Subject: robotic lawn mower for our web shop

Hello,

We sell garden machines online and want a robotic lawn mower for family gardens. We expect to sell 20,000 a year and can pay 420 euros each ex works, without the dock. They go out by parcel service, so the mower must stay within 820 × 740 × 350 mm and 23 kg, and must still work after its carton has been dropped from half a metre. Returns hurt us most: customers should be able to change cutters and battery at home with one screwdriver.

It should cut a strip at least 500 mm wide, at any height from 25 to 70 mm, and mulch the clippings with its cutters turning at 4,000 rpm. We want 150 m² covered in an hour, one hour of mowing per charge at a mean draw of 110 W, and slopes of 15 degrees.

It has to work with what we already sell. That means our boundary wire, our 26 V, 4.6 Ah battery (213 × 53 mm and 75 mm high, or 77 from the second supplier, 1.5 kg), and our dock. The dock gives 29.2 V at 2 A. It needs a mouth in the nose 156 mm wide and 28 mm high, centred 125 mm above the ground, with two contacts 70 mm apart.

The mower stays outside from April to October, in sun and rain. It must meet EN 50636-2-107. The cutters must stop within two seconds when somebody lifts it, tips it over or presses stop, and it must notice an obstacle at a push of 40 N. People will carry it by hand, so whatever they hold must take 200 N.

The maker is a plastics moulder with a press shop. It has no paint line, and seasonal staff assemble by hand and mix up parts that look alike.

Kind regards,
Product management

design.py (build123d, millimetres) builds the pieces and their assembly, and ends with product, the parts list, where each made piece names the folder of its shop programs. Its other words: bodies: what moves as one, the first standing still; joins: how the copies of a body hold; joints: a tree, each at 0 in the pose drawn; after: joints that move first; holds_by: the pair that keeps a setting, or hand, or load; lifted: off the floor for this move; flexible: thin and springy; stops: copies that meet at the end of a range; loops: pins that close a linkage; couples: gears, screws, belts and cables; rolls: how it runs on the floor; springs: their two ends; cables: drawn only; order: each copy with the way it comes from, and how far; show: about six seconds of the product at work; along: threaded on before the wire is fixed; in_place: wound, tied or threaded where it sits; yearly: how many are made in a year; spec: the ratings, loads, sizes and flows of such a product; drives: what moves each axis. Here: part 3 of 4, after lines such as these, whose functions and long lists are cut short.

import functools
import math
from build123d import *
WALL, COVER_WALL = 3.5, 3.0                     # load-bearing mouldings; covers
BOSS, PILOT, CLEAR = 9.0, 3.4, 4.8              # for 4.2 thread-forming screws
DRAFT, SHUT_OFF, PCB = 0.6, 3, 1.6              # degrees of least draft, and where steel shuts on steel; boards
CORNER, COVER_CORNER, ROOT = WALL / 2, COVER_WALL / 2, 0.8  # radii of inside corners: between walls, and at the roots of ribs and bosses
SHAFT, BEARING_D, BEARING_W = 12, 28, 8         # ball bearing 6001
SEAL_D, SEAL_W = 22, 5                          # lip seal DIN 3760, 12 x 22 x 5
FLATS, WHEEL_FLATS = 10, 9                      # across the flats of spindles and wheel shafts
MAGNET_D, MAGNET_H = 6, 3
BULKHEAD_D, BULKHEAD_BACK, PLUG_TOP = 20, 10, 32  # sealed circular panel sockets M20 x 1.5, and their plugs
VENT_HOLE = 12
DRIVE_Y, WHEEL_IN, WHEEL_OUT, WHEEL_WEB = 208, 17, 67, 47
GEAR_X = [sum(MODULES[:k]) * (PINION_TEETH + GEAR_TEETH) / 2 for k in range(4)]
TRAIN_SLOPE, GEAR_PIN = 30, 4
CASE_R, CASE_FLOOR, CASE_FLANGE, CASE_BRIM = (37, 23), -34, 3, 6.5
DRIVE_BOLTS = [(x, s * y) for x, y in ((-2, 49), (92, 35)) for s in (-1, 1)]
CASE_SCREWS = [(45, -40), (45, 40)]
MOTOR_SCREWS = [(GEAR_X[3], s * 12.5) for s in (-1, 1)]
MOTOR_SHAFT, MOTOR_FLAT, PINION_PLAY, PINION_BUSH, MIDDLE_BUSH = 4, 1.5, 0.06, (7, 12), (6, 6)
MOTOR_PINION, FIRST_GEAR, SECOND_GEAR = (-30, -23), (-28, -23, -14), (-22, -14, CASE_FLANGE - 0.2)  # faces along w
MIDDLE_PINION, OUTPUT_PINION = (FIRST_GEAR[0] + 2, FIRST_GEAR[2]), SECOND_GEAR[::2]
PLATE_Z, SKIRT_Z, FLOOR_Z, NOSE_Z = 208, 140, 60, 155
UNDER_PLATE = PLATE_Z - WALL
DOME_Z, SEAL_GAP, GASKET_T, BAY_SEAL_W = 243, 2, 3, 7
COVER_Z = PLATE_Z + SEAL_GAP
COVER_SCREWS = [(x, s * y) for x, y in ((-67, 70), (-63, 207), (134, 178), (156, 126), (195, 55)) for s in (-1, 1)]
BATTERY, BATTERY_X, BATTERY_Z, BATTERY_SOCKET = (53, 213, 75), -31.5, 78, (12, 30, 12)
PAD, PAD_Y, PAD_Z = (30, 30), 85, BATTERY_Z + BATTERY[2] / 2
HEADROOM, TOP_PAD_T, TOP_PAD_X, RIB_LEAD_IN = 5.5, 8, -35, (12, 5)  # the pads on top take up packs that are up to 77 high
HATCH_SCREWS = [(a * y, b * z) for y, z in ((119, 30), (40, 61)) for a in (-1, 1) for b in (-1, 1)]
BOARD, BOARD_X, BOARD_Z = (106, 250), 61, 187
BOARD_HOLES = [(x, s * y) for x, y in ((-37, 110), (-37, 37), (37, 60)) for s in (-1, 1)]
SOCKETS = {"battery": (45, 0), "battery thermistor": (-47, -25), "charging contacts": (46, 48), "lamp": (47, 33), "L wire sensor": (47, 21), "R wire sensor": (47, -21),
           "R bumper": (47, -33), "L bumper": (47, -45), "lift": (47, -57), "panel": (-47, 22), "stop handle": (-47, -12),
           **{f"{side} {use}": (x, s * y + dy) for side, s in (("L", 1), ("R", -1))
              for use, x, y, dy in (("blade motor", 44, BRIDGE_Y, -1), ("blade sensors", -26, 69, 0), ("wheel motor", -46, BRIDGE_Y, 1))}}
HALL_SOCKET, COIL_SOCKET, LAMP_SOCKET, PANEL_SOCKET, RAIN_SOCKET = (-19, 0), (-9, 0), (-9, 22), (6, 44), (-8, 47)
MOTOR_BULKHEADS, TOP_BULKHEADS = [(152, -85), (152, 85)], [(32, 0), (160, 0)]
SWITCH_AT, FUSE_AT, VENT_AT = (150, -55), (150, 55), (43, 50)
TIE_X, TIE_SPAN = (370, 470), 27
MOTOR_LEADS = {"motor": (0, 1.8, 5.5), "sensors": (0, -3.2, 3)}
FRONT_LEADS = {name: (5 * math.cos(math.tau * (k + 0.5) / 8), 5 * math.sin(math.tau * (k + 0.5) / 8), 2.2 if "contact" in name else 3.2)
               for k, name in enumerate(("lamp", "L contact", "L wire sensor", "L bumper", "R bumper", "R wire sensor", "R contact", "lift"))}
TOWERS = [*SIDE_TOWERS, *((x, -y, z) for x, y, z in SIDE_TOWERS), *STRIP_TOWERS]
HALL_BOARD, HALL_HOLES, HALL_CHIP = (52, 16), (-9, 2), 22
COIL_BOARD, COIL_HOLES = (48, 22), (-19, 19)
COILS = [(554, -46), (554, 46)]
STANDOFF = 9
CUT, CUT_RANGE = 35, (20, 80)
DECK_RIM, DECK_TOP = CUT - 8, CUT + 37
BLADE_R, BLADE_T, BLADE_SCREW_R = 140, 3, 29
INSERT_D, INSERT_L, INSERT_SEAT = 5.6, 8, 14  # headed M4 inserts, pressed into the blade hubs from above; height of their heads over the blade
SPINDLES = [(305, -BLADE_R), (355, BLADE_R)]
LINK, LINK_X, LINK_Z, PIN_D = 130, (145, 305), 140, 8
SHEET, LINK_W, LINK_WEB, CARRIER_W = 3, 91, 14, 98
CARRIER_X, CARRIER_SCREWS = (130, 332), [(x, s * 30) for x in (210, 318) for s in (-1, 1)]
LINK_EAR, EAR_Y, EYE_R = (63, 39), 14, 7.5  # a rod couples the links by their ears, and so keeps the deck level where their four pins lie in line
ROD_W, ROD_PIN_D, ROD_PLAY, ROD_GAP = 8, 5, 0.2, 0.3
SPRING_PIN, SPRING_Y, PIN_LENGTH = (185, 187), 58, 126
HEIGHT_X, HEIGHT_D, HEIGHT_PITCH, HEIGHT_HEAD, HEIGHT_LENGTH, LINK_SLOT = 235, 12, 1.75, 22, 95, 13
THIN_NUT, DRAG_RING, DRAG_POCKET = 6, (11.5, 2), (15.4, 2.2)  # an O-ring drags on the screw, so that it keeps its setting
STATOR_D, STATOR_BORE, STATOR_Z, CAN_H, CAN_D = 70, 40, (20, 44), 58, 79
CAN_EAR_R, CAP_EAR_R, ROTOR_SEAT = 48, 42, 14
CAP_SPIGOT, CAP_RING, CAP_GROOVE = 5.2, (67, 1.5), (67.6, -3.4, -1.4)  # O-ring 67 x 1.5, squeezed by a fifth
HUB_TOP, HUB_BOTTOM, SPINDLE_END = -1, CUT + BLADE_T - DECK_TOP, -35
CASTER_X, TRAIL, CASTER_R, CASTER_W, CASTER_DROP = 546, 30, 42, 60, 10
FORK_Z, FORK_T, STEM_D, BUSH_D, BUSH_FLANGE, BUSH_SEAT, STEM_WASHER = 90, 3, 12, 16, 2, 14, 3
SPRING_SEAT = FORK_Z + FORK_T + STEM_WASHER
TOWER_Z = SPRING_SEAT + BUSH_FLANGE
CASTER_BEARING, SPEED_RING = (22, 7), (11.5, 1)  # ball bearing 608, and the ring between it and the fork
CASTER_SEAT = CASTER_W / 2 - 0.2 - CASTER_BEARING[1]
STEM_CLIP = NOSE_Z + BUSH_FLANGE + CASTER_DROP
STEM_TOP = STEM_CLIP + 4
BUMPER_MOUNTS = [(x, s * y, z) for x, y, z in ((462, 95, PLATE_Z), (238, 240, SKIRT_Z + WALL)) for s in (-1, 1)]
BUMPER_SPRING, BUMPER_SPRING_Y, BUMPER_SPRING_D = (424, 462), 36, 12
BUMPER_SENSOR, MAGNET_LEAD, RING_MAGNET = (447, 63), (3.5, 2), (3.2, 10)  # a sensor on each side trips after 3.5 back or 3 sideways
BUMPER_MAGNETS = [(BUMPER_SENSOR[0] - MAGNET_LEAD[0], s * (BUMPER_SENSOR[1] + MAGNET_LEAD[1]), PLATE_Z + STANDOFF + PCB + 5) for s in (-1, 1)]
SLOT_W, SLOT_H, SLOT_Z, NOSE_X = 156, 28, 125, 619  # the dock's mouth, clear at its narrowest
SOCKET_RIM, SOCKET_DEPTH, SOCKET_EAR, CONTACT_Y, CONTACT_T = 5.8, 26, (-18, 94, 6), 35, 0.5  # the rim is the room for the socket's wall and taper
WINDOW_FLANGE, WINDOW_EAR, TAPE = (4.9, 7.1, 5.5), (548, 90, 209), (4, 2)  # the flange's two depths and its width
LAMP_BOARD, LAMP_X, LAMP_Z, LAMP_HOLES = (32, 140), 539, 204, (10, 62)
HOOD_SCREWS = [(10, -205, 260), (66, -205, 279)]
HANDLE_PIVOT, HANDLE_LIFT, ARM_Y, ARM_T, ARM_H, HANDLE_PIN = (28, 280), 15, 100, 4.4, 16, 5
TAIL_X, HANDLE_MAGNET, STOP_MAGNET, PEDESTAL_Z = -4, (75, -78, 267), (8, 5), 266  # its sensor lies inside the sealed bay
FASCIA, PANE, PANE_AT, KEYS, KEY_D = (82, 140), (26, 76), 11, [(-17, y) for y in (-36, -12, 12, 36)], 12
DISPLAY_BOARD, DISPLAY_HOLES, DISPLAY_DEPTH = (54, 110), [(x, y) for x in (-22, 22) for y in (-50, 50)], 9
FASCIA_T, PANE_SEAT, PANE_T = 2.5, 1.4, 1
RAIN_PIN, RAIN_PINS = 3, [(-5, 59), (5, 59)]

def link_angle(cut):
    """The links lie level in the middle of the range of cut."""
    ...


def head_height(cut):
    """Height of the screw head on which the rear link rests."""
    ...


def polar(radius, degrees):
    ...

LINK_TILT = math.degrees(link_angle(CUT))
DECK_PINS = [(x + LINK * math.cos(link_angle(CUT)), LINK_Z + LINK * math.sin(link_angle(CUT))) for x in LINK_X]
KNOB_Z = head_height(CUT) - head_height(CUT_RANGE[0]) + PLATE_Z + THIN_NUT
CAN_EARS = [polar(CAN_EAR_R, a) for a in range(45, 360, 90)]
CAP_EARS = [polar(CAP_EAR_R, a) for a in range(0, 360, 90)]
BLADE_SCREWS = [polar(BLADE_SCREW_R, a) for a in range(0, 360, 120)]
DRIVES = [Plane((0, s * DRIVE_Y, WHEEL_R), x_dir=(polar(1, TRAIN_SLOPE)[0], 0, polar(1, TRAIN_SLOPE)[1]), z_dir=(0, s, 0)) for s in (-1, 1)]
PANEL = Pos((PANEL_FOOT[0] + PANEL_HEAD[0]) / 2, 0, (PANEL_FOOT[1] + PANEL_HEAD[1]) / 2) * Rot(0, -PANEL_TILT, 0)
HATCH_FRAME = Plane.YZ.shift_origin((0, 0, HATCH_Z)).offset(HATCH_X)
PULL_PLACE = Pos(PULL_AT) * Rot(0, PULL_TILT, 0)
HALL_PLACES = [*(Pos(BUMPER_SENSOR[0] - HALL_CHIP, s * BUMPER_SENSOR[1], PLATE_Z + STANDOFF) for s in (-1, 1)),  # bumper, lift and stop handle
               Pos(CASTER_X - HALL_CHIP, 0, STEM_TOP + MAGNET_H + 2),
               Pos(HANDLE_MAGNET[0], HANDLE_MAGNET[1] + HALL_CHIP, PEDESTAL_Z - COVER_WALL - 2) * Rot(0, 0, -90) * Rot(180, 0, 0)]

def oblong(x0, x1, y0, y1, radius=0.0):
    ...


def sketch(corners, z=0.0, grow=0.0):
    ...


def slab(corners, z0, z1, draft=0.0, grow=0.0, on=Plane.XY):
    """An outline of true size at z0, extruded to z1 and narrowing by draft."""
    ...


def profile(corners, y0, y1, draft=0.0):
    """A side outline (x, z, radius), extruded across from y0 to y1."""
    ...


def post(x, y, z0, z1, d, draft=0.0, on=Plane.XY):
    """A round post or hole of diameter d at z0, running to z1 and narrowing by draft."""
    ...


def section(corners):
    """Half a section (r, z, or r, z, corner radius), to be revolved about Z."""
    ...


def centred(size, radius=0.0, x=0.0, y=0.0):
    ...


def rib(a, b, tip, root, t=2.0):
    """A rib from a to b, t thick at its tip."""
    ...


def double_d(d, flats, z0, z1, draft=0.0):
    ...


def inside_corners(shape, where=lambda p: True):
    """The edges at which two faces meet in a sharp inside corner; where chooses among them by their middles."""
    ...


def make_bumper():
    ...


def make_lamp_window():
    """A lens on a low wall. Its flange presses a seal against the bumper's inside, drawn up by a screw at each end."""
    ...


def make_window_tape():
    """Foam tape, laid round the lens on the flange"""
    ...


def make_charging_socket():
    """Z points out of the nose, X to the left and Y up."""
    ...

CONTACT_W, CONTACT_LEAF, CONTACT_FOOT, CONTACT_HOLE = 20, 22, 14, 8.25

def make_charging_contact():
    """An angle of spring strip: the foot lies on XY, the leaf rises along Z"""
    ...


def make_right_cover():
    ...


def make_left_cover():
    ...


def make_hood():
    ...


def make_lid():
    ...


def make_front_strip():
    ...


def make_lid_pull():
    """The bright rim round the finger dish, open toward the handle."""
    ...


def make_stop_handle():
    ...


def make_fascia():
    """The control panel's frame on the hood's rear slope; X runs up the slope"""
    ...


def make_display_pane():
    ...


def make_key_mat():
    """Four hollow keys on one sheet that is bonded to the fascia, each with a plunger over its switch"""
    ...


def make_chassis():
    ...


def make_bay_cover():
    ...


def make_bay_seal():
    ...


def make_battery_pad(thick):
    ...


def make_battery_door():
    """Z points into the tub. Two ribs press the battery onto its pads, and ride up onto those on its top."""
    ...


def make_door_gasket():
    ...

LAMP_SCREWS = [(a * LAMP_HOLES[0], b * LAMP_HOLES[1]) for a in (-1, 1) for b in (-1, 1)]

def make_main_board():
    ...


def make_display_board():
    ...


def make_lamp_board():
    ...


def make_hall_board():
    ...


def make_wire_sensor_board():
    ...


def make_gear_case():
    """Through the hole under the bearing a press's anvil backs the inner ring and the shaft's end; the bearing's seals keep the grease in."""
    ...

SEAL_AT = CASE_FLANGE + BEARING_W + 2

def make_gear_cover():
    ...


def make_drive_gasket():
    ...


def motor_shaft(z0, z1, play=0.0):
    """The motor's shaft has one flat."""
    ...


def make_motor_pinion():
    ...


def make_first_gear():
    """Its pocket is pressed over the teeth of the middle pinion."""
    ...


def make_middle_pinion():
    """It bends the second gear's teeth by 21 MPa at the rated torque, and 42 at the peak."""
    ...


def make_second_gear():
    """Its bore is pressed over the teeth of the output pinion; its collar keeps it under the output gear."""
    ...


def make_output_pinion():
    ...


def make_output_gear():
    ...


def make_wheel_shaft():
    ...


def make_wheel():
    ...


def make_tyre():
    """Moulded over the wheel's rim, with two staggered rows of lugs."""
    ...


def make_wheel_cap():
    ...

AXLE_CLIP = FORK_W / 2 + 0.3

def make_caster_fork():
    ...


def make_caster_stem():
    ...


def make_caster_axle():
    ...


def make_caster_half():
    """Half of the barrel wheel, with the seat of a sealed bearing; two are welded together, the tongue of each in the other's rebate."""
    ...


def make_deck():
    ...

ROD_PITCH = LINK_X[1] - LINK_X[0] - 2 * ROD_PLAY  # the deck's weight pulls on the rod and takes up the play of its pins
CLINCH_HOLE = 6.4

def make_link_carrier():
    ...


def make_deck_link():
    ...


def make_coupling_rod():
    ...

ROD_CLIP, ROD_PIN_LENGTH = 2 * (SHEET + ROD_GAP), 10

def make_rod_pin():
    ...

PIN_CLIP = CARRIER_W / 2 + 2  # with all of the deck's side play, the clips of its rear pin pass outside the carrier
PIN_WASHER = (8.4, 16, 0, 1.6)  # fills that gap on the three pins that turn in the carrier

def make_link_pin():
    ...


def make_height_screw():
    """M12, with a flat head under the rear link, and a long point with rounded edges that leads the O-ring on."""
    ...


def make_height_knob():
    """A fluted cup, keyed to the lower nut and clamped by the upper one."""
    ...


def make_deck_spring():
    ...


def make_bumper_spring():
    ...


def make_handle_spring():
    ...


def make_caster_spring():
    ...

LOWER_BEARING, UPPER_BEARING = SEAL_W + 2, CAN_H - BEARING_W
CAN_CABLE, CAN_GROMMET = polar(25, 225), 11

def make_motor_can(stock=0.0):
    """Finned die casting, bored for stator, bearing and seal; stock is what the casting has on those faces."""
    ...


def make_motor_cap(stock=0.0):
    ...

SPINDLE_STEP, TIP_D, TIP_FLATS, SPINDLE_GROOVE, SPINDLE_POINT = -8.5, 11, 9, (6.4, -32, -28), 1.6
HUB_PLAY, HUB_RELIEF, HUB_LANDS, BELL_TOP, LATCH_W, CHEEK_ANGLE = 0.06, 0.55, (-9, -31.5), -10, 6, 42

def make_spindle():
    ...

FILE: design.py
def hub_bore(z):
    """A land at each end bears on the spindle; between them the bore is free."""
    upper, lower = HUB_LANDS
    tip = post(0, 0, lower, z, TIP_D + HUB_PLAY) & slab(centred((2 * TIP_D, TIP_FLATS + HUB_RELIEF)), upper, z, DRAFT)
    return double_d(SHAFT + HUB_PLAY, FLATS + HUB_PLAY, upper, 0, -DRAFT / 2) + [double_d(TIP_D + HUB_RELIEF, TIP_FLATS + HUB_RELIEF, upper, lower, DRAFT), tip]


def hub_fingers():
    """The outlines of the two cheeks and of the pair of latches. They narrow downward, as the mould's halves shut on each other in line with their sides."""
    roof, end = BELL_TOP - 3, HUB_BOTTOM - BLADE_T
    cheek = slab([(0, 0, 0), (*polar(20, -CHEEK_ANGLE), 0), (*polar(20, CHEEK_ANGLE), 0)], roof, end, SHUT_OFF)
    return [cheek, cheek.rotate(Axis.Z, 180)], slab(centred((LATCH_W, 40)), roof, end, SHUT_OFF)


def make_blade_hub():
    """A bell with a spigot for the blade. A keyed sleeve and two ribbed cheeks hold it over 33 of the spindle's length. Two latches snap
    into the groove: a pull on the blade closes them, and pliers spread them."""
    neck, roof, low, (groove, g0, g1) = HUB_TOP - 0.1, BELL_TOP - 3, HUB_BOTTOM, SPINDLE_GROOVE
    spigot, end, barb, tail = BLADE_BORE / 2 - 0.25, low - BLADE_T + 0.5, groove / 2 + 0.1, TIP_FLATS / 2 + 0.1
    flat = lambda z: (TIP_FLATS + HUB_RELIEF) / 2 - (HUB_LANDS[0] - z) * math.tan(math.radians(DRAFT))
    bell = [(0, neck), (8.6, neck), (8.8, BELL_TOP, COVER_CORNER), (19, BELL_TOP, 4), (21, low + 3, COVER_CORNER), (36, low + 3), (36, low), (spigot, low), (spigot, end + 0.5), (spigot - 0.5, end), (18.4, end), (16.3, roof, COVER_CORNER), (0, roof)]
    latch = [(flat(roof), roof, 0), (flat(g1), g1, 0), (barb, g0 + 0.9, 0), (barb, g0 + 0.1, 0), (tail, g0 + 0.1, 0), (tail + 0.2, end, 0), (tail + 1.6, end, 0), (flat(roof) + 2.2, roof, 0)]
    cheeks, latches = hub_fingers()
    with BuildPart() as part:
        revolve(section(bell), Axis.Z)
        add([post(0, 0, roof, low, 17.6, DRAFT) & cheek for cheek in cheeks])
        add([rib(polar(7.5, a), polar(18.5, a), low + 3, roof, 1.8) for a in (-22, 22, 158, 202)])
        add([post(x, y, low + INSERT_SEAT, low + 3, BOSS + 1, -1) for x, y in BLADE_SCREWS])
        fillet(inside_corners(part.part, lambda p: p.Z > low and math.hypot(p.X, p.Y) > 8), ROOT)
        add(hub_bore(end), mode=Mode.SUBTRACT)
        add([profile(latch, -4, 4).rotate(Axis.Z, a) & latches for a in (-90, 90)])
        add([post(*polar(BLADE_BORE / 2 - 1, a), low, end + 0.5, 2, 2) for a in range(30, 360, 60)])  # crush ribs centre the blade
        add([hole for x, y in BLADE_SCREWS for hole in (  # for the screws, and from above for their inserts
            post(x, y, low, low + 7, CLEAR, DRAFT), post(x, y, low + INSERT_SEAT, low + INSERT_SEAT - INSERT_L - 0.2, INSERT_D - 0.06))], mode=Mode.SUBTRACT)
    return part.part


BLADE_EDGE_X, BLADE_EDGE_Y, BLADE_BEVEL = (66, 150), 22, 25
BLADE_ARM = [(*polar(46, -60), 30), (90, -17, 200), (math.sqrt(BLADE_R ** 2 - 12 ** 2) - 4, -12, 5), (math.sqrt(BLADE_R ** 2 - BLADE_EDGE_Y ** 2), BLADE_EDGE_Y, 0), (78, BLADE_EDGE_Y, 0), (70, 15, 8)]
BLADE_OUTLINE = [(*polar(math.hypot(x, y), math.degrees(math.atan2(y, x)) + a), r) for a in (0, 120, 240) for x, y, r in BLADE_ARM]
BLADE_BORE, BLADE_LAND = 41, 0.3


def make_blade():
    run = BLADE_T / math.tan(math.radians(BLADE_BEVEL))
    bevel = slab([(BLADE_EDGE_Y, BLADE_LAND, 0), (BLADE_EDGE_Y, 5, 0), (BLADE_EDGE_Y - run, 5, 0), (BLADE_EDGE_Y - run, BLADE_T + BLADE_LAND, 0)], *BLADE_EDGE_X, on=Plane.YZ)
    with BuildPart() as part:
        extrude(sketch(BLADE_OUTLINE), amount=BLADE_T, dir=(0, 0, 1))
        Hole(BLADE_BORE / 2)
        with Locations(*BLADE_SCREWS):
            Hole(CLEAR / 2)
        add([bevel.rotate(Axis.Z, a) for a in (0, 120, 240)], mode=Mode.SUBTRACT)
    return part.part


# ---------------------------------------------------------------- bought parts
def turned(corners):
    with BuildPart() as part:
        revolve(section(corners), Axis.Z)
    return part.part


def ring(bore, outer, z0, z1):
    return turned([(bore / 2, z0), (outer / 2, z0), (outer / 2, z1), (bore / 2, z1)])


def make_screw(d, length, head, height, pointed=False):
    """Pan head with a cross recess."""
    tip = (0.1 * d, 0.8 * d) if pointed else (0.38 * d, 0.12 * d)
    with BuildPart() as part:
        revolve(section([(0, -length), (tip[0], -length), (d / 2, tip[1] - length), (d / 2, 0), (head / 2, 0), (head / 2, height, height / 2), (0, height)]), Axis.Z)
        add([slab(centred(size), height * 0.45, height) for size in ((head * 0.55, d / 4), (d / 4, head * 0.55))], mode=Mode.SUBTRACT)
    return part.part


def make_nut(d, flats, height):
    with BuildPart() as part:
        with BuildSketch():
            RegularPolygon(flats / 2, 6, major_radius=False)
            Circle(d / 2, mode=Mode.SUBTRACT)
        extrude(amount=height)
    return part.part


def make_e_clip(groove, outer, t):
    with BuildPart() as part:
        add(ring(groove, outer, 0, t))
        add(slab([(0, -groove * 0.42, 0), (outer, -groove * 0.55, 0), (outer, groove * 0.55, 0), (0, groove * 0.42, 0)], 0, t), mode=Mode.SUBTRACT)
    return part.part


def make_grommet(hole, wall, leads=()):
    """A rubber plug that grips each of its leads."""
    r = hole / 2
    with BuildPart() as part:
        revolve(section([(0, -wall - 2), (r, -wall - 2), (r + 0.8, -wall), (r, -wall), (r, 0), (r + 2, 0), (r + 2, 2), (0, 2)]), Axis.Z)
        for x, y, d in leads:
            with Locations((x, y)):
                Hole(d / 2)
    return part.part


def make_bulkhead():
    r = BULKHEAD_D / 2
    return turned([(0, -BULKHEAD_BACK), (r, -BULKHEAD_BACK), (r, 0), (r + 3, 0), (r + 3, 3), (r - 1, 3), (r - 1, 12), (0, 12)])


def make_plug():
    r = BULKHEAD_D / 2
    return turned([(0, 12), (r - 1, 12), (r - 1, 4), (r + 2, 4), (r + 2, 16, 1), (r - 0.5, 16), (r - 1.5, PLUG_TOP, 1), (0, PLUG_TOP)])


def make_cable_tie():
    loop = oblong(-TIE_SPAN / 2, TIE_SPAN / 2, -WALL, 3.4)
    with BuildPart() as part:
        extrude(Plane.YZ * (sketch(loop, grow=1) - sketch(loop)), amount=1.8, both=True)
    return part.part


def make_o_ring(bore, cord):
    with BuildPart() as part:
        Torus((bore + cord) / 2, cord / 2)
    return part.part


def make_battery():
    with BuildPart() as part:
        Box(*BATTERY, align=(Align.CENTER, Align.CENTER, Align.MIN))
        fillet(part.edges().filter_by(Axis.Y), 8)
        with Locations((0, 0, BATTERY[2])):
            Box(*BATTERY_SOCKET, align=(Align.CENTER, Align.CENTER, Align.MIN))
    return part.part

def make_drive_motor():
    """Brushed 42 mm motor with an encoder on its tail; its face is at z = 0."""
    with BuildPart() as part:
        revolve(section([(0, -80), (17, -80), (17, -70), (21, -70, 2), (21, 0, 1), (6.5, 0), (6.5, 2.5), (2.05, 2.5), (2.05, -6), (17.2, -6), (17.2, -62), (2.05, -62), (2.05, -76), (0, -76)]), Axis.Z)
        add([post(0, y, 0, -5.5, 3) for _, y in MOTOR_SCREWS], mode=Mode.SUBTRACT)
    return part.part


def make_drive_armature():
    r = MOTOR_SHAFT / 2
    with BuildPart() as part:
        revolve(section([(0, -75.8), (r, -75.8), (r, -61.8), (6, -61.8), (6, -52), (16.7, -52), (16.7, -10), (4, -10), (4, -6.2), (r, -6.2), (r, 7), (0, 7)]), Axis.Z)
        add(motor_shaft(7, 14))
    return part.part


def make_stator():
    (z0, z1), r, bore = STATOR_Z, STATOR_D / 2 - 0.02, STATOR_BORE / 2
    return turned([(bore, z0), (bore + 1, z0), (bore + 1, z0 - 8, 3), (r - 4, z0 - 8, 3), (r - 4, z0), (r, z0), (r, z1), (r - 4, z1), (r - 4, z1 + 7, 3), (bore + 1, z1 + 7, 3), (bore + 1, z1), (bore, z1)])


def make_panel_unit(cap, height, depth):
    """A round snap-in panel part for a 20.2 hole."""
    return turned([(0, -depth), (9, -depth), (10, -COVER_WALL - 3), (10.6, -COVER_WALL - 0.1), (10, -COVER_WALL - 0.1), (10, 0), (12.5, 0), (12.5, 2), (cap / 2, 2), (cap / 2, height, 2), (0, height)])


def make_display():
    with BuildPart() as part:
        Box(PANE[0], PANE[1] - 2, 6, align=(Align.CENTER, Align.CENTER, Align.MIN))
    return part.part


# ---------------------------------------------------------------- places
FLIP, ACROSS = Rot(180, 0, 0), Rot(-90, 0, 0)  # Z down; Z to the left
DRIVE_PLACES = [frame.location for frame in DRIVES]
SPINDLE_PLACES = [Pos(x, y, DECK_TOP) for x, y in SPINDLES]
SOCKET_PLACE = Plane.YZ.shift_origin((0, 0, SLOT_Z)).offset(NOSE_X).location
CONTACT_PLACES = [SOCKET_PLACE * Pos(s * CONTACT_Y, 2.5 - CONTACT_HOLE, -SOCKET_DEPTH - CONTACT_T) for s in (-1, 1)]
DISPLAY_PLACE = PANEL * Pos(0, 0, -DISPLAY_DEPTH - PCB)
HATCH_PLACE = HATCH_FRAME.location
COIL_Z = NOSE_Z + STANDOFF
BULKHEAD_PLACES = [*(Pos(x, y, UNDER_PLATE) * FLIP for x, y in MOTOR_BULKHEADS), *(Pos(x, y, DOME_Z) for x, y in TOP_BULKHEADS)]
CASTER_AXLE = (CASTER_X - TRAIL, 0, CASTER_R)
LINK_PINS = [*((x, LINK_Z) for x in LINK_X), SPRING_PIN, *DECK_PINS]
LINK_PLACES = [Pos(x, 0, LINK_Z) * Rot(0, -LINK_TILT, 0) for x in LINK_X]
EAR_HOLES = [(place * Pos(LINK_EAR[0], EAR_Y, LINK_EAR[1])).position for place in LINK_PLACES]
ROD_PLACE = Pos((EAR_HOLES[0] + EAR_HOLES[1]) / 2) * ACROSS * Pos(0, 0, ROD_GAP)
ROD_PIN_PLACES = [ROD_PLACE * Pos(s * (ROD_PITCH + ROD_PLAY) / 2, 0, SHEET) * FLIP for s in (-1, 1)]
SPRING_WAY = (Vector(DECK_PINS[0][0], 0, DECK_PINS[0][1]) - Vector(SPRING_PIN[0], 0, SPRING_PIN[1])).normalized()
WIDE_WASHER, FOOT_WASHER, BULKHEAD_NUT = 1.2, 1.5, 4

if __name__ == "__main__":
    screw, small_screw = make_screw(4.2, 16, 8, 3.4, True), make_screw(2.9, 9.5, 5.5, 2.4, True)
    m3_screw, m5_screw = make_screw(3, 8, 5.6, 2.4), make_screw(5, 12, 9.5, 3.7)
    inner_ring, outer_ring = ring(SHAFT, 17.1, 0, BEARING_W), ring(17.7, BEARING_D, 0, BEARING_W)
    lip_seal, clip, bulkhead, plug = ring(SHAFT, SEAL_D, 0, SEAL_W), make_e_clip(7, 14, 0.9), make_bulkhead(), make_plug()
    bush = turned([(STEM_D / 2, -BUSH_SEAT), (BUSH_D / 2 + 0.04, -BUSH_SEAT), (BUSH_D / 2 + 0.04, 0), (11, 0), (11, BUSH_FLANGE), (STEM_D / 2, BUSH_FLANGE)])
    clinch_nut = turned([(2.5, -0.9), (CLINCH_HOLE / 2, -0.9), (CLINCH_HOLE / 2, 0), (4.4, 0), (4.4, 2), (2.5, 2)])
    drive_bearings = [p * Pos(0, 0, z) for p in DRIVE_PLACES for z in (CASE_FLOOR + 1, CASE_FLANGE)]
    spindle_bearings = [p * Pos(0, 0, z) for p in SPINDLE_PLACES for z in (LOWER_BEARING, UPPER_BEARING)]
    caster_ends = [Pos(CASTER_AXLE) * Rot(-90 * s, 0, 0) for s in (-1, 1)]
    motor_faces = [p * Pos(GEAR_X[3], 0, CASE_FLOOR - 3) for p in DRIVE_PLACES]
    feet = [Pos(x, y, z - WALL - 0.4) for x, y, z in BUMPER_MOUNTS]
    copies = lambda piece, places: [place * piece for place in places]
    spots = lambda frames, points, z: [frame * Pos(x, y, z) for frame in frames for x, y in points]
    handed = lambda places: [place * Rot(0, 0, turn) for place, turn in zip(places, (180, 0))]  # right, then left
    assembly = Compound(children=[
        Location() * make_chassis(),  # Chassis-1
        Location() * make_bumper(),  # Bumper-1
        Location() * make_right_cover(),  # Right cover-1
        Location() * make_left_cover(),  # Left cover-1
        Location() * make_front_strip(),  # Front strip-1
        Location() * make_lid(),  # Lid-1
        PULL_PLACE * make_lid_pull(),  # Lid pull-1
        Location() * make_hood(),  # Hood-1
        *copies(screw, [Pos(x, y, z - COVER_WALL) * FLIP for x, y, z in TOWERS]),  # Tower screw
        *copies(screw, [Pos(x, s * y, z - COVER_WALL) * FLIP for s in (1, -1) for x, y, z in HOOD_SCREWS]),  # Hood screw
        Location() * make_stop_handle(),  # Stop handle-1
        *copies(ring(0, HANDLE_PIN, 0, 12), [Pos(HANDLE_PIVOT[0], s * ARM_Y - 6, HANDLE_PIVOT[1]) * ACROSS for s in (-1, 1)]),  # Handle pin
        *copies(make_handle_spring(), [Pos(TAIL_X, s * ARM_Y, DOME_Z) for s in (-1, 1)]),  # Handle spring
        Pos(CASTER_X, 0, STEM_TOP) * ring(0, MAGNET_D, 0, MAGNET_H),  # Caster magnet-1
        Pos(HANDLE_MAGNET) * ring(0, STOP_MAGNET[0], 0, STOP_MAGNET[1]),  # Handle magnet-1
        *copies(ring(*RING_MAGNET, 0, MAGNET_H), [Pos(at) for at in BUMPER_MAGNETS]),  # Bumper magnet
        *copies(small_screw, [Pos(at) * FLIP for at in BUMPER_MAGNETS]),  # Magnet screw
        *copies(make_hall_board(), HALL_PLACES),  # Hall board
        *copies(small_screw, spots(HALL_PLACES, [(x, 0) for x in HALL_HOLES], PCB)),  # Hall board screw
        PANEL * make_fascia(),  # Fascia-1
        PANEL * Pos(PANE_AT, 0, PANE_SEAT) * make_display_pane(),  # Display pane-1
        PANEL * make_key_mat(),  # Key mat-1
        DISPLAY_PLACE * make_display_board(),  # Display board-1
        DISPLAY_PLACE * Pos(PANE_AT, 0, PCB) * make_display(),  # Display-1
        *copies(small_screw, [p * FLIP for p in spots([DISPLAY_PLACE], DISPLAY_HOLES, 0)]),  # Display screw
        *copies(ring(0, RAIN_PIN, 0, 12), spots([PANEL], RAIN_PINS, -7)),  # Rain electrode
        Location() * make_lamp_window(),  # Lamp window-1
        Location() * make_window_tape(),  # Window tape-1
        *copies(small_screw, [Pos(WINDOW_EAR[0], s * WINDOW_EAR[1], WINDOW_EAR[2] - COVER_WALL) * FLIP for s in (-1, 1)]),  # Window screw
        Pos(LAMP_X, 0, LAMP_Z - PCB) * make_lamp_board(),  # Lamp board-1
        *copies(small_screw, [Pos(LAMP_X + x, y, LAMP_Z - PCB) * FLIP for x, y in LAMP_SCREWS]),  # Lamp screw
        SOCKET_PLACE * make_charging_socket(),  # Charging socket-1
        *copies(make_charging_contact(), CONTACT_PLACES),  # Charging contact
        *copies(small_screw, [p * Pos(0, CONTACT_HOLE, 0) * FLIP for p in CONTACT_PLACES]),  # Contact screw
        *copies(screw, [Pos(NOSE_X + SOCKET_EAR[0], s * SOCKET_EAR[1], SLOT_Z + SOCKET_EAR[2] - COVER_WALL) * FLIP for s in (-1, 1)]),  # Socket screw
        *copies(ring(5.3, 25, -FOOT_WASHER, 0), feet),  # Bumper washer
        *copies(screw, [p * Pos(0, 0, -FOOT_WASHER) * FLIP for p in feet]),  # Bumper screw
        *copies(make_bumper_spring(), [Pos(BUMPER_SPRING[0], s * BUMPER_SPRING_Y, PLATE_Z + BUMPER_SPRING_D / 2) * Rot(0, 90, 0) for s in (-1, 1)]),  # Bumper spring
        *copies(make_wire_sensor_board(), [Pos(x, y, COIL_Z) for x, y in COILS]),  # Wire sensor board
        *copies(small_screw, [Pos(x + dx, y, COIL_Z + PCB) for x, y in COILS for dx in COIL_HOLES]),  # Wire sensor screw
        *copies(make_battery_pad(GASKET_T), [Pos(BATTERY_X + BATTERY[0] / 2, y, PAD_Z) * Rot(0, 90, 0) for y in (-PAD_Y, PAD_Y)]),  # Battery pad
        *copies(make_battery_pad(TOP_PAD_T), [Pos(TOP_PAD_X, y, BATTERY_Z + BATTERY[2]) for y in (-PAD_Y, PAD_Y)]),  # Battery top pad
        Pos(BATTERY_X, 0, BATTERY_Z) * make_battery(),  # Battery-1
        HATCH_PLACE * Pos(0, 0, (SEAL_GAP - GASKET_T) / 2) * make_door_gasket(),  # Door gasket-1
        HATCH_PLACE * make_battery_door(),  # Battery door-1
        *copies(screw, [p * FLIP for p in spots([HATCH_PLACE], HATCH_SCREWS, -COVER_WALL)]),  # Door screw
        Pos(BOARD_X, 0, BOARD_Z) * make_main_board(),  # Main board-1
        *copies(small_screw, spots([Pos(BOARD_X, 0, BOARD_Z)], BOARD_HOLES, PCB)),  # Main board screw
        Pos(0, 0, PLATE_Z - (GASKET_T - SEAL_GAP) / 2) * make_bay_seal(),  # Bay seal-1
        Location() * make_bay_cover(),  # Bay cover-1
        *copies(screw, [Pos(x, y, COVER_Z + COVER_WALL) for x, y in COVER_SCREWS]),  # Bay screw
        *copies(bulkhead, BULKHEAD_PLACES[:2]),  # Motor bulkhead
        BULKHEAD_PLACES[2] * bulkhead,  # Panel bulkhead-1
        BULKHEAD_PLACES[3] * bulkhead,  # Front bulkhead-1
        *copies(make_nut(BULKHEAD_D, 24, BULKHEAD_NUT), [p * Pos(0, 0, -wall - BULKHEAD_NUT) for p, wall in zip(BULKHEAD_PLACES, (WALL, WALL, COVER_WALL, COVER_WALL))]),  # Bulkhead nut
        *copies(plug, BULKHEAD_PLACES[:2]),  # Motor plug
        BULKHEAD_PLACES[2] * plug,  # Panel plug-1
        BULKHEAD_PLACES[3] * plug,  # Front plug-1
        Pos(*VENT_AT, DOME_Z) * make_grommet(VENT_HOLE, COVER_WALL),  # Bay vent-1
        *copies(make_cable_tie(), [Pos(x, 0, PLATE_Z) for x in TIE_X]),  # Cable tie
        Pos(*SWITCH_AT, DOME_Z) * make_panel_unit(18, 8, 22),  # Safety switch-1
        Pos(*FUSE_AT, DOME_Z) * make_panel_unit(21, 16, 22),  # Fuse holder-1
        *copies(make_gear_case(), DRIVE_PLACES),  # Gear case
        *copies(make_gear_cover(), DRIVE_PLACES),  # Gear cover
        *copies(make_drive_gasket(), spots(DRIVE_PLACES, [(0, 0)], -(GASKET_T + SEAL_GAP) / 2)),  # Drive gasket
        *copies(make_drive_gasket(), spots(DRIVE_PLACES, [(0, 0)], CASE_FLANGE - GASKET_T / 2)),  # Gear case gasket
        *copies(make_drive_motor(), motor_faces),  # Drive motor
        *copies(make_drive_armature(), motor_faces),  # Drive armature
        *copies(m3_screw, spots(DRIVE_PLACES, MOTOR_SCREWS, CASE_FLOOR)),  # Drive motor screw with thread lock
        *copies(make_motor_pinion(), spots(DRIVE_PLACES, [(GEAR_X[3], 0)], 0)),  # Motor pinion
        *copies(make_first_gear(), spots(DRIVE_PLACES, [(GEAR_X[2], 0)], 0)),  # First gear
        *copies(make_middle_pinion(), spots(DRIVE_PLACES, [(GEAR_X[2], 0)], 0)),  # Middle pinion
        *copies(ring(GEAR_PIN + 0.04, MIDDLE_BUSH[0], 0, MIDDLE_BUSH[1]), [p * Pos(GEAR_X[2], 0, z) for p in DRIVE_PLACES for z in (MIDDLE_PINION[0], MIDDLE_PINION[1] - MIDDLE_BUSH[1])]),  # Middle bush
        *copies(make_second_gear(), spots(DRIVE_PLACES, [(GEAR_X[1], 0)], 0)),  # Second gear
        *copies(make_output_pinion(), spots(DRIVE_PLACES, [(GEAR_X[1], 0)], 0)),  # Output pinion
        *copies(ring(GEAR_PIN + 0.04, PINION_BUSH[0], 0, PINION_BUSH[1]), [p * Pos(GEAR_X[1], 0, z) for p in DRIVE_PLACES for z in (SECOND_GEAR[0], SECOND_GEAR[2] - PINION_BUSH[1])]),  # Pinion bush
        *copies(make_output_gear(), DRIVE_PLACES),  # Output gear
        *copies(ring(0, GEAR_PIN, 0, 40), spots(DRIVE_PLACES, [(x, 0) for x in GEAR_X[1:3]], CASE_FLOOR + 1)),  # Gear pin
        *copies(make_wheel_shaft(), DRIVE_PLACES),  # Wheel shaft
        *copies(inner_ring, drive_bearings),  # Drive 2RS bearing inner
        *copies(outer_ring, drive_bearings),  # Drive 2RS bearing outer
        *copies(lip_seal, spots(DRIVE_PLACES, [(0, 0)], SEAL_AT)),  # Drive seal
        *copies(small_screw, spots(DRIVE_PLACES, CASE_SCREWS, 2 * CASE_FLANGE)),  # Gear case screw
        *copies(screw, spots(DRIVE_PLACES, DRIVE_BOLTS, 2 * CASE_FLANGE)),  # Drive screw
        *copies(make_wheel(), DRIVE_PLACES),  # Wheel
        *copies(make_tyre(), DRIVE_PLACES),  # Tyre
        *copies(ring(5.3, 15, -WIDE_WASHER, 0), spots(DRIVE_PLACES, [(0, 0)], WHEEL_WEB + WALL + WIDE_WASHER)),  # Wheel washer
        *copies(m5_screw, spots(DRIVE_PLACES, [(0, 0)], WHEEL_WEB + WALL + WIDE_WASHER)),  # Wheel screw with thread lock
        *copies(make_wheel_cap(), DRIVE_PLACES),  # Wheel cap
        *copies(bush, [Pos(CASTER_X, 0, TOWER_Z) * FLIP, Pos(CASTER_X, 0, NOSE_Z)]),  # Caster bush
        Pos(CASTER_X, 0, 0) * make_caster_fork(),  # Caster fork-1
        Pos(CASTER_X, 0, 0) * make_caster_stem(),  # Caster stem-1
        Pos(CASTER_X, 0, FORK_Z + FORK_T) * ring(13, 37, 0, STEM_WASHER),  # Caster washer-1
        Pos(CASTER_X, 0, SPRING_SEAT) * make_caster_spring(),  # Caster spring-1
        Pos(CASTER_X, 0, STEM_CLIP) * make_e_clip(10, 20, 1.2),  # Stem clip-1
        Pos(CASTER_AXLE) * ACROSS * make_caster_axle(),  # Caster axle-1
        *copies(make_caster_half(), caster_ends),  # Caster wheel half
        *copies(ring(PIN_D, 12.5, 0, CASTER_BEARING[1]), spots(caster_ends, [(0, 0)], CASTER_SEAT)),  # Caster 2RS bearing inner
        *copies(ring(13.1, CASTER_BEARING[0], 0, CASTER_BEARING[1]), spots(caster_ends, [(0, 0)], CASTER_SEAT)),  # Caster 2RS bearing outer
        *copies(ring(PIN_D + 0.2, SPEED_RING[0], 0, SPEED_RING[1]), spots(caster_ends, [(0, 0)], CASTER_SEAT + CASTER_BEARING[1])),  # Axle ring
        *copies(clip, spots(caster_ends, [(0, 0)], AXLE_CLIP)),  # Axle clip
        Location() * make_link_carrier(),  # Link carrier-1
        *copies(clinch_nut, [Pos(x, y, UNDER_PLATE - SHEET) * FLIP for x, y in CARRIER_SCREWS]),  # Carrier nut
        *copies(m5_screw, [Pos(x, y, PLATE_Z) for x, y in CARRIER_SCREWS]),  # Carrier screw with thread lock
        Pos(HEIGHT_X, 0, UNDER_PLATE - SHEET) * FLIP * make_nut(HEIGHT_D, 18, 10.8),  # Height nut-1
        Pos(HEIGHT_X, 0, head_height(CUT)) * make_height_screw(),  # Height screw-1
        Pos(HEIGHT_X, 0, UNDER_PLATE + DRAG_POCKET[1] / 2) * make_o_ring(*DRAG_RING),  # Drag ring-1
        Pos(HEIGHT_X, 0, KNOB_Z) * make_height_knob(),  # Height knob-1
        *copies(make_nut(HEIGHT_D, 18, THIN_NUT), [Pos(HEIGHT_X, 0, KNOB_Z + z) for z in (-THIN_NUT, 3)]),  # Knob nut with thread lock
        *copies(make_deck_link(), LINK_PLACES),  # Deck link
        ROD_PLACE * make_coupling_rod(),  # Coupling rod-1
        *copies(make_rod_pin(), ROD_PIN_PLACES),  # Rod pin
        *copies(make_e_clip(4, 9, 0.7), spots(ROD_PIN_PLACES, [(0, 0)], ROD_CLIP)),  # Rod clip
        *copies(make_link_pin(), [Pos(x, 0, z) * ACROSS for x, z in LINK_PINS]),  # Link pin
        *copies(ring(*PIN_WASHER), [Pos(x, 0, z) * Rot(-90 * s, 0, 0) * Pos(0, 0, CARRIER_W / 2 + 0.2) for x, z in LINK_PINS[:3] for s in (-1, 1)]),  # Pin washer
        *copies(clip, [Pos(x, 0, z) * Rot(-90 * s, 0, 0) * Pos(0, 0, PIN_CLIP) for x, z in LINK_PINS for s in (-1, 1)]),  # Link clip
        *copies(make_deck_spring(), [Plane(Vector(SPRING_PIN[0], s * SPRING_Y, SPRING_PIN[1]), z_dir=SPRING_WAY).offset(PIN_D / 2).location for s in (-1, 1)]),  # Deck spring
        Location() * make_deck(),  # Deck-1
        *copies(make_motor_can(), SPINDLE_PLACES),  # Blade motor can
        *copies(make_motor_cap(), spots(SPINDLE_PLACES, [(0, 0)], CAN_H)),  # Blade motor cap
        *copies(make_o_ring(*CAP_RING), spots(SPINDLE_PLACES, [(0, 0)], CAN_H + sum(CAP_GROOVE[1:]) / 2)),  # Motor cap ring
        *copies(small_screw, spots(SPINDLE_PLACES, CAP_EARS, CAN_H + 3)),  # Motor cap screw
        *copies(make_grommet(CAN_GROMMET, 3, MOTOR_LEADS.values()), handed(spots(SPINDLE_PLACES, [CAN_CABLE], CAN_H + 3))),  # Motor grommet
        *copies(screw, spots(SPINDLE_PLACES, CAN_EARS, 4)),  # Blade motor screw
        *copies(make_stator(), SPINDLE_PLACES),  # Blade stator
        *copies(ring(ROTOR_SEAT + 0.04, STATOR_BORE - 1, *STATOR_Z), SPINDLE_PLACES),  # Blade rotor
        *copies(make_spindle(), SPINDLE_PLACES),  # Spindle
        *copies(inner_ring, spindle_bearings),  # Spindle 2RS bearing inner
        *copies(outer_ring, spindle_bearings),  # Spindle 2RS bearing outer
        *copies(lip_seal, SPINDLE_PLACES),  # Spindle seal
        *copies(make_blade_hub(), SPINDLE_PLACES),  # Blade hub
        *copies(make_blade(), spots(SPINDLE_PLACES, [(0, 0)], HUB_BOTTOM - BLADE_T)),  # Blade
        *copies(turned([(2, -INSERT_L), (INSERT_D / 2, -INSERT_L), (INSERT_D / 2, 0), (4, 0), (4, 0.8), (2, 0.8)]), spots(SPINDLE_PLACES, BLADE_SCREWS, HUB_BOTTOM + INSERT_SEAT)),  # Blade insert
        *copies(make_screw(4, 16, 8, 3.1), [p * FLIP for p in spots(SPINDLE_PLACES, BLADE_SCREWS, HUB_BOTTOM - BLADE_T)]),  # Blade screw with thread lock
    ])


# ---------------------------------------------------------------- product
UP, DOWN, FORWARD, BACK, LEFT, RIGHT = [0, 0, 1], [0, 0, -1], [1, 0, 0], [-1, 0, 0], [0, 1, 0], [0, -1, 0]
SIDES = [("right", 0, RIGHT, LEFT), ("left", 1, LEFT, RIGHT)]  # name, index, outward, inward
PANEL_OUT = list((PANEL * Pos(0, 0, 1)).position - PANEL.position)
PANEL_IN = [-v for v in PANEL_OUT]


def named(piece, count=1, side=0):
    """The names of count copies; of the second such set if side is 1."""
    return [f"{piece}-{side * count + k + 1}" for k in range(count)]


def put(names, way=UP, travel=40):
    return {"put": [names] if isinstance(names, str) else names, "from": way, "travel": travel}


def point(place, x=0.0, y=0.0, z=0.0):
    return [round(v, 3) for v in (place * Pos(x, y, z)).position]


def made(folder, material, finish, **more):
    return {"folder": folder, "material": material, "finish": finish, **more}


def bearing(kind, number):
    return [f"{kind} 2RS bearing {part}-{number}" for part in ("inner", "outer")]


def drive_steps(name, k, out, inward):
    one = lambda piece: named(piece, 1, k)[0]
    return [
        {"group": f"{name} gear cover", "steps": [{"put": [one("Gear cover")]}, put(bearing("Drive", 2 * k + 2), inward)]},
        *({"group": f"{name} {wheel.lower()}", "steps": [{"put": [one(pinion)]}, *(put(copy, way) for copy, way in zip(named(bush, 2, k), (inward, out))), put(one(wheel), inward)]}
          for wheel, pinion, bush in (("First gear", "Middle pinion", "Middle bush"), ("Second gear", "Output pinion", "Pinion bush"))),
        {"group": f"{name} drive", "steps": [
            {"put": [one("Gear case")]}, put([one("Drive motor"), one("Drive armature")], inward), put(named("Drive motor screw with thread lock", 2, k), out, 50),
            put(one("Motor pinion"), out, 50), put(bearing("Drive", 2 * k + 1), out, 50), put(named("Gear pin", 2, k), out, 50), put(f"@{name} first gear", out, 50),
            put(f"@{name} second gear", out, 50), put(one("Wheel shaft"), out, 60), put(one("Output gear"), out, 70), put(one("Gear case gasket"), out, 80),
            put(f"@{name} gear cover", out, 80), put(named("Gear case screw", 2, k), out),  # a sleeve presses on the inner ring, through the seal's empty seat
            put(one("Drive seal"), out, 60)]},
        put(one("Drive gasket"), out), put(f"@{name} drive", out, 140), put(named("Drive screw", 4, k), out)]


def spindle_steps(name, k):
    one = lambda piece: named(piece, 1, k)[0]
    return [
        {"group": f"{name} rotor", "steps": [{"put": [one("Spindle")]}, put(one("Blade rotor"), UP, 50)]},
        {"group": f"{name} motor cap", "steps": [{"put": [one("Blade motor cap")]}, put(bearing("Spindle", 2 * k + 2), DOWN), put(one("Motor cap ring"), DOWN), put(one("Motor grommet"))]},
        {"group": f"{name} blade motor", "steps": [
            {"put": [one("Blade motor can")]}, put(bearing("Spindle", 2 * k + 1), UP, 70), put(one("Blade stator"), UP, 60),
            put(f"@{name} rotor", UP, 100),  # a hollow anvil backs the inner ring, through the seal's empty seat
            put(f"@{name} motor cap"), put(named("Motor cap screw", 4, k)), put(one("Spindle seal"), DOWN, 60)]}]


def under_lid(names):
    """Fitted from above, with the lid open."""
    return {**put(names, UP, 120), "aside": {"Lid-1": [0, 0, 300], "Lid pull-1": [0, 0, 300]}}


def link_pin_steps(k):
    right, left = named("Pin washer", 2, k)
    washers = [put(right, RIGHT), put(left, LEFT)] if k < 3 else []
    return [put(f"Link pin-{k + 1}", LEFT if k < 4 else RIGHT, 480), *washers, put(named("Link clip", 2, k), BACK, 16)]


def lead(d, colour, corners, moves=None, slack=None):
    """A cable along a polygon, bent at each corner. moves: the body that carries it beyond the corner numbered slack, which is a wide, loose bow."""
    points, through, body = [Vector(*c) for c in corners], [], "chassis"
    ways = [(b - a).normalized() for a, b in zip(points, points[1:])]
    stop = lambda p, way: through.append([body, [round(v, 1) for v in p], [round(v, 3) for v in way]])
    stop(points[0], ways[0])
    for k, (p, a, b) in enumerate(zip(points[1:], ways, ways[1:]), 1):
        reach = 3.1 * d * math.tan(math.radians(a.get_angle(b)) / 2)
        if k == slack:
            reach = min((p - points[k - 1]).length, (p - points[k + 1]).length) - 4 * d
        stop(p - a * reach, a)
        body = moves if k == slack else body
        stop(p + b * reach, b)
    stop(points[-1], ways[-1])
    return {"d": d, "finish": f"{colour} rubber", "through": through}


def plugged(name, height, dy=0.0):
    """From a socket of the main board, straight up to height."""
    x, y = SOCKETS[name]
    return [(BOARD_X + x, y + dy, BOARD_Z + PCB + 1), (BOARD_X + x, y + dy, height)]


def onto(place, socket, rise, z=PCB + 1):
    """The last two corners of a lead that goes into a small board's socket."""
    return [point(place, *socket, z + rise), point(place, *socket, z)]

def harness():
    """Short leads join the main board to four sealed bulkheads, and all that lies outside the bay plugs into these."""
    (fx, fy), (sx, sy), (rear, _), (front, _) = FUSE_AT, SWITCH_AT, *TOP_BULKHEADS
    riser, lugs, tied = -4, DOME_Z - 17, PLATE_Z + 1.7  # leads rise between battery and board, and are tied down on the plate
    inside, outside = DOME_Z - BULKHEAD_BACK, DOME_Z + PLUG_TOP
    from_battery = lambda y, to, high: [(BATTERY_X, y, BATTERY_Z + BATTERY[2] + BATTERY_SOCKET[2]), (BATTERY_X, y, 184), (riser, to, 196), (riser, to, high)]
    dock_x, dock_y, dock_d = FRONT_LEADS["L contact"]
    leads = [
        lead(3.6, "red", [*from_battery(10, fy, lugs), (fx - 9.3, fy, lugs)]),
        lead(3.6, "red", [(fx - 4, fy - 8.3, lugs), (fx - 20, 0, lugs + 8), (sx - 4, sy + 8.3, lugs)]),
        lead(3.6, "red", [*plugged("battery", lugs, 3.6), (sx - 44, sy, lugs), (sx - 9.3, sy, lugs)]),
        lead(3.6, "black", [*from_battery(-10, sy, lugs), *plugged("battery", lugs, -3.6)[::-1]]),
        lead(dock_d, "red", [(front + dock_x, dock_y, inside), (front + dock_x, dock_y, lugs - 2), (sx + 9, sy + 19, lugs), (sx + 4, sy + 8.3, lugs)]),
        lead(dock_d, "red", [*plugged("charging contacts", 213, -2), (sx, sy, 213), (sx, sy, DOME_Z - 22)]),
        lead(2.5, "black", [*from_battery(0, SOCKETS["battery thermistor"][1], 212), *plugged("battery thermistor", 212)[::-1]]),
        lead(3.2, "grey", [*plugged("stop handle", 222), *onto(HALL_PLACES[3], HALL_SOCKET, 36.4)]),
        lead(3.5, "grey", [*plugged("panel", 218), (rear, 0, 218), (rear, 0, inside)]),
        lead(3.5, "grey", [(rear, 0, outside), (rear, 0, outside + 13), (rear, 28, outside + 13), (rear, 28, 251), *onto(DISPLAY_PLACE, PANEL_SOCKET, -22, -1)]),
        *(lead(1.4, "grey", [point(PANEL, x, y, -7), point(PANEL, x, y, -20), *onto(DISPLAY_PLACE, (RAIN_SOCKET[0] + x / 5, RAIN_SOCKET[1]), -8.4, -1)]) for x, y in RAIN_PINS)]
    for (side, s), drive, spindle, (gx, gy) in zip((("R", -1), ("L", 1)), DRIVE_PLACES, SPINDLE_PLACES, MOTOR_BULKHEADS):
        x, y, z = point(drive, GEAR_X[3], 0, CASE_FLOOR - 83)
        leads.append(lead(4.5, "black", [(x, y, z), (x, s * 74, z), (riser, s * 64, z), (riser, s * 64, 220), *plugged(f"{side} wheel motor", 220)[::-1]]))
        for (use, (_, dy, d)), high in zip(MOTOR_LEADS.items(), (233, 225)):
            (x, y, z), lane = point(spindle, CAN_CABLE[0], CAN_CABLE[1] + s * dy, STATOR_Z[1] + 7), gy + s * dy
            leads.append(lead(d, "black", [*plugged(f"{side} blade {use}", high), (gx, lane, high), (gx, lane, UNDER_PLATE + BULKHEAD_BACK)]))
            leads.append(lead(d, "black", [(gx, lane, UNDER_PLATE - PLUG_TOP), (gx, lane, 152), (205, s * (178 + dy), 158), (x, y, 153), (x, y, z)], "deck", 2))

    def forward(name, lane, onward, colour="grey", **loose):
        """From the front plug, past the height knob and under the cable ties."""
        x, y, d = FRONT_LEADS[name]
        wide, arch = math.copysign(39, lane) + lane, outside + 11
        run = [(front + x, y, outside), (front + x, y, arch), (front + x + 24, wide / 2, arch), (225, wide, 217), (310, wide, 214), (TIE_X[0] - 20, lane, tied)]
        leads.append(lead(d, colour, [*run, *onward], **loose))

    for name, (x, y, d) in FRONT_LEADS.items():
        if name != "L contact":  # that one passes the safety switch
            socket = plugged("charging contacts", 215, 2) if "contact" in name else plugged(name, 215)
            leads.append(lead(d, "black" if "contact" in name else "grey", [*socket, (front + x, y, 220), (front + x, y, inside)]))
    forward("lift", -1.7, [(485, -1.7, tied), *onto(HALL_PLACES[2], HALL_SOCKET, 31)])
    forward("lamp", 1.7, [(486, 1.7, tied), (500, 22, 190), (508, 22, 167), *onto(Pos(LAMP_X, 0, LAMP_Z), LAMP_SOCKET, -34, -PCB - 1)], moves="bumper", slack=8)
    for (side, s, colour), hall, coil_at, contact in zip((("R", -1, "black"), ("L", 1, "red")), HALL_PLACES, COILS, CONTACT_PLACES):
        over, socket = onto(hall, HALL_SOCKET, 28)
        forward(f"{side} bumper", s * 11.4, [(390, s * 11.4, tied), (over[0], s * 38, over[2]), over, socket])
        forward(f"{side} wire sensor", s * 8, [(485, s * 8, tied), (508, coil_at[1] * 0.8, 197), *onto(Pos(*coil_at, COIL_Z), COIL_SOCKET, 30)])
        x, y, z = point(contact, s * 7, CONTACT_HOLE, 0)
        onward = [(490, s * 4.9, tied), (512, s * 62, 162), (530, s * 82, 160), (545, s * 82, z), (x - 16, y, z), (x, y, z)]
        forward(f"{side} contact", s * 4.9, onward, colour, moves="bumper", slack=9)
    return leads


GREEN, BLACK, CHARCOAL = "#12795a plastic", "#1d1d20 plastic", "#303034 plastic"
SCREW, SMALL_SCREW = {"bought": "TAPPING 4.2x16", "finish": "stainless steel"}, {"bought": "TAPPING 2.9x9.5", "finish": "stainless steel"}
WASHER = {"material": "stainless steel 304", "finish": "stainless steel"}
LIP_SEAL = {"bought": "shaft lip seal DIN 3760 12 x 22 x 5", "material": "rubber NBR", "finish": "black rubber", "grams": 3}
DRIVE_MOTOR = "brushed DC motor 42 mm, 24 V 30 W, 3500 rpm, with Hall encoder, suppression capacitors and plug lead"
BLADE_MOTOR = "frameless brushless motor 70 mm, 26 V 200 W, 4000 rpm, with Hall sensors, thermistor and flying leads"  # wired to its plug once they are through the cap
GROMMET = {"material": "rubber EPDM", "finish": "black rubber"}
POLES = {"Motor": "3 poles of 20 A and 6 for signals", "Panel": "6 poles", "Front": "12 poles of 5 A"}
CONNECTOR = {"material": "PA6", "finish": "black plastic"}
TURNS = 360 / HEIGHT_PITCH
LINK_RANGE = [math.degrees(link_angle(cut)) - LINK_TILT for cut in CUT_RANGE]
HEIGHT_RANGE = [(head_height(cut) - head_height(CUT)) * TURNS for cut in CUT_RANGE]
SHOW_CUT = 70
KNOB_NUTS = named("Knob nut with thread lock", 2)
product = {
    "name": "Robotic lawn mower",
    "yearly": 20000,
    "pieces": {
        "Chassis": made("chassis", "PP-GF30", BLACK),
        "Bumper": made("bumper", "PP", CHARCOAL),
        "Right cover": made("right_cover", "ASA", GREEN),
        "Left cover": made("left_cover", "ASA", GREEN),
        "Front strip": made("front_strip", "ASA", GREEN),
        "Lid": made("lid", "ASA", GREEN),
        "Lid pull": made("lid_pull", "ABS", "chrome"),
        "Hood": made("hood", "PC-ABS", CHARCOAL),
        "Stop handle": made("stop_handle", "PA6-GF30", "#e0402a plastic"),
        "Fascia": made("fascia", "PC-ABS", BLACK),
        "Display pane": made("display_pane", "PC", "clear"),
        "Key mat": made("key_mat", "rubber CR", "grey rubber"),
        "Lamp window": made("lamp_window", "PC", "#5c5c64 plastic"),
        "Charging socket": made("charging_socket", "PP", BLACK),
        "Charging contact": made("charging_contact", "phosphor bronze", "nickel"),
        "Bay cover": made("bay_cover", "PP-GF30", BLACK),
        "Bay seal": made("bay_seal", "foam", "black foam"),
        "Battery pad": made("battery_pad", "foam", "black foam"),
        "Battery top pad": made("battery_top_pad", "foam", "black foam"),
        "Battery door": made("battery_door", "PP-GF30", BLACK),
        "Door gasket": made("door_gasket", "foam", "black foam"),
        "Main board": made("main_board", "FR4", "green"),
        "Display board": made("display_board", "FR4", "green"),
        "Lamp board": made("lamp_board", "FR4", "green"),
        "Hall board": made("hall_board", "FR4", "green"),
        "Wire sensor board": made("wire_sensor_board", "FR4", "green"),
        "Gear case": made("gear_case", "PA6-GF30", BLACK),
        "Gear cover": made("gear_cover", "PA6-GF30", BLACK),
        "Drive gasket": made("drive_gasket", "foam", "black foam"),
        "Gear case gasket": made("drive_gasket", "foam", "black foam"),
        "Motor pinion": made("motor_pinion", "free-cutting steel 11SMnPb30", "steel"),
        "First gear": made("first_gear", "acetal (POM)", "white plastic"),
        "Middle pinion": made("middle_pinion", "sintered steel", "steel"),
        "Second gear": made("second_gear", "acetal (POM)", "white plastic"),
        "Output pinion": made("output_pinion", "sintered steel", "steel"),
        "Output gear": made("output_gear", "sintered steel", "steel"),
        "Wheel shaft": made("wheel_shaft", "stainless steel 303", "stainless steel"),
        "Wheel": made("wheel", "PP-GF30", BLACK),
        "Tyre": made("tyre", "TPE", "#2b2d36 plastic"),
        "Wheel cap": made("wheel_cap", "ASA", CHARCOAL),
        "Caster fork": made("caster_fork", "stainless steel 304", "stainless steel"),
        "Caster stem": made("caster_stem", "stainless steel 304", "stainless steel"),
        "Caster axle": made("caster_axle", "stainless steel 304", "stainless steel"),
        "Caster wheel half": made("caster_half", "PA6", BLACK),
        "Deck": made("deck", "PP", "#2a2a2e plastic"),
        "Link carrier": made("link_carrier", "steel DC01", "zinc steel"),
        "Deck link": made("deck_link", "galvanised steel DX51D", "zinc steel"),
        "Coupling rod": made("coupling_rod", "galvanised steel DX51D", "zinc steel"),
        "Rod pin": made("rod_pin", "stainless steel 304", "stainless steel"),
        "Link pin": made("link_pin", "stainless steel 304", "stainless steel"),
        "Height screw": made("height_screw", "stainless steel 304", "stainless steel"),
        "Height knob": made("height_knob", "PA6-GF30", BLACK),
        "Deck spring": made("deck_spring", "stainless steel 304", "stainless steel"),
        "Bumper spring": made("bumper_spring", "stainless steel 304", "stainless steel"),
        "Handle spring": made("handle_spring", "stainless steel 304", "stainless steel"),
        "Caster spring": made("caster_spring", "stainless steel 304", "stainless steel"),
        "Blade motor can": made("motor_can", "aluminium A380", "aluminium"),
        "Blade motor cap": made("motor_cap", "aluminium A380", "aluminium"),
        "Spindle": made("spindle", "stainless steel 303", "stainless steel"),
        "Blade hub": made("blade_hub", "PA6-GF30", BLACK),
        "Blade": made("blade", "steel C45", "blackened steel"),
        **{f"{use} screw": SCREW for use in ("Tower", "Hood", "Socket", "Bumper", "Door", "Bay", "Drive", "Blade motor")},
        **{f"{use} screw": SMALL_SCREW for use in ("Hall board", "Display", "Lamp", "Window", "Contact", "Wire sensor", "Main board", "Gear case", "Motor cap", "Magnet")},
        **{f"{use} screw with thread lock": {"bought": "ISO7045 M5x12", "finish": "stainless steel"} for use in ("Wheel", "Carrier")},
        **{f"{use} 2RS bearing {part}": {"bought": f"BEARING {size}"} for use, size in (("Drive", 6001), ("Spindle", 6001), ("Caster", 608))
           for part in ("inner", "outer")},
        "Drive motor screw with thread lock": {"bought": "ISO7045 M3x8"},
        "Blade screw with thread lock": {"bought": "ISO7045 M4x16", "finish": "blackened steel"},  # blackened stainless steel, with a locking patch; three new ones come with each spare blade
        "Blade insert": {"bought": "headed press-in insert M4 x 8, nickel-plated brass", "material": "brass", "finish": "nickel", "grams": 1.1,
                         "threads": [{"male": False, "d": 4, "pitch": 0.7, "from": [0, 0, -INSERT_L], "to": [0, 0, 0.8]}]},
        "Bumper washer": {"bought": "mudguard washer 5.3 x 25 x 1.5", **WASHER, "grams": 5.5}, "Wheel washer": {"bought": "DIN 9021 wide washer 5.3 x 15", **WASHER, "grams": 1.5},
        "Pin washer": {"bought": "ISO 7089 washer 8.4 x 16 x 1.6", **WASHER, "grams": 1.8},
        "Caster washer": {"bought": "DIN 9021 wide washer 13 x 37", **WASHER, "grams": 22}, "Axle ring": {"bought": "spacer washer for 608 bearings 8.2 x 11.5 x 1", **WASHER, "grams": 0.4},
        "Drive seal": LIP_SEAL, "Spindle seal": LIP_SEAL,
        "Handle pin": {"bought": "grooved pin ISO 8745 5 x 12", "material": "stainless steel 304", "finish": "stainless steel", "grams": 2},
        "Gear pin": {"bought": "ISO2338 4x40"}, "Rain electrode": {"bought": "ISO2338 3x12", "finish": "stainless steel"},
        "Caster magnet": {"bought": "MAGNET 6x3"}, "Handle magnet": {"bought": "MAGNET 8x5"},
        "Bumper magnet": {"bought": "NdFeB ring magnet 10 x 3.2 x 3", "material": "steel", "finish": "nickel", "grams": 1.6},
        "Drag ring": {"bought": "ORING 11.5x2"}, "Motor cap ring": {"bought": "ORING 67x1.5"},
        "Window tape": {"bought": "self-adhesive closed-cell EPDM foam tape 4 x 2", "material": "foam", "finish": "black foam", "grams": 0.5},
        "Cable tie": {"bought": "cable tie 3.6 x 150, UV-stabilised", "material": "PA6", "finish": "black plastic", "grams": 0.5, "flexible": True},
        "Stem clip": {"bought": "DIN6799 10"}, "Axle clip": {"bought": "DIN6799 7"}, "Link clip": {"bought": "DIN6799 7"}, "Rod clip": {"bought": "DIN6799 4"},
        "Carrier nut": {"bought": "CLINCH M5"}, "Height nut": {"bought": "ISO4032 M12"}, "Knob nut with thread lock": {"bought": "ISO4035 M12"},
        "Caster bush": {"bought": "flanged sintered bronze bush 12 x 16 x 16", "material": "sintered bronze", "finish": "bronze", "grams": 12},
        "Pinion bush": {"bought": "oil-filled sintered bronze bush 4 x 7 x 12", "material": "sintered bronze", "finish": "bronze", "grams": 2},
        "Middle bush": {"bought": "oil-filled sintered bronze bush 4 x 6 x 6", "material": "sintered bronze", "finish": "bronze", "grams": 0.7},
        **{f"{use} bulkhead": {"bought": f"keyed circular panel socket M20, IP68, with gasket, {poles}", **CONNECTOR, "grams": 14,
                               "threads": [{"male": True, "d": BULKHEAD_D, "pitch": 1.5, "from": [0, 0, 0], "to": [0, 0, -BULKHEAD_BACK]},
                                           {"male": True, "d": BULKHEAD_D - 2, "pitch": 1, "from": [0, 0, 3], "to": [0, 0, 12]}]} for use, poles in POLES.items()},
        **{f"{use} plug": {"bought": f"keyed circular cable plug, IP68, field-wired, {poles}", **CONNECTOR, "grams": 18,
                           "threads": [{"male": False, "d": BULKHEAD_D - 2, "pitch": 1, "from": [0, 0, 4], "to": [0, 0, 12]}]} for use, poles in POLES.items()},
        "Bulkhead nut": {"bought": "lock nut DIN 46319 M20 x 1.5", "material": "brass", "finish": "nickel", "grams": 6,
                         "threads": [{"male": False, "d": BULKHEAD_D, "pitch": 1.5, "from": [0, 0, 0], "to": [0, 0, BULKHEAD_NUT]}]},
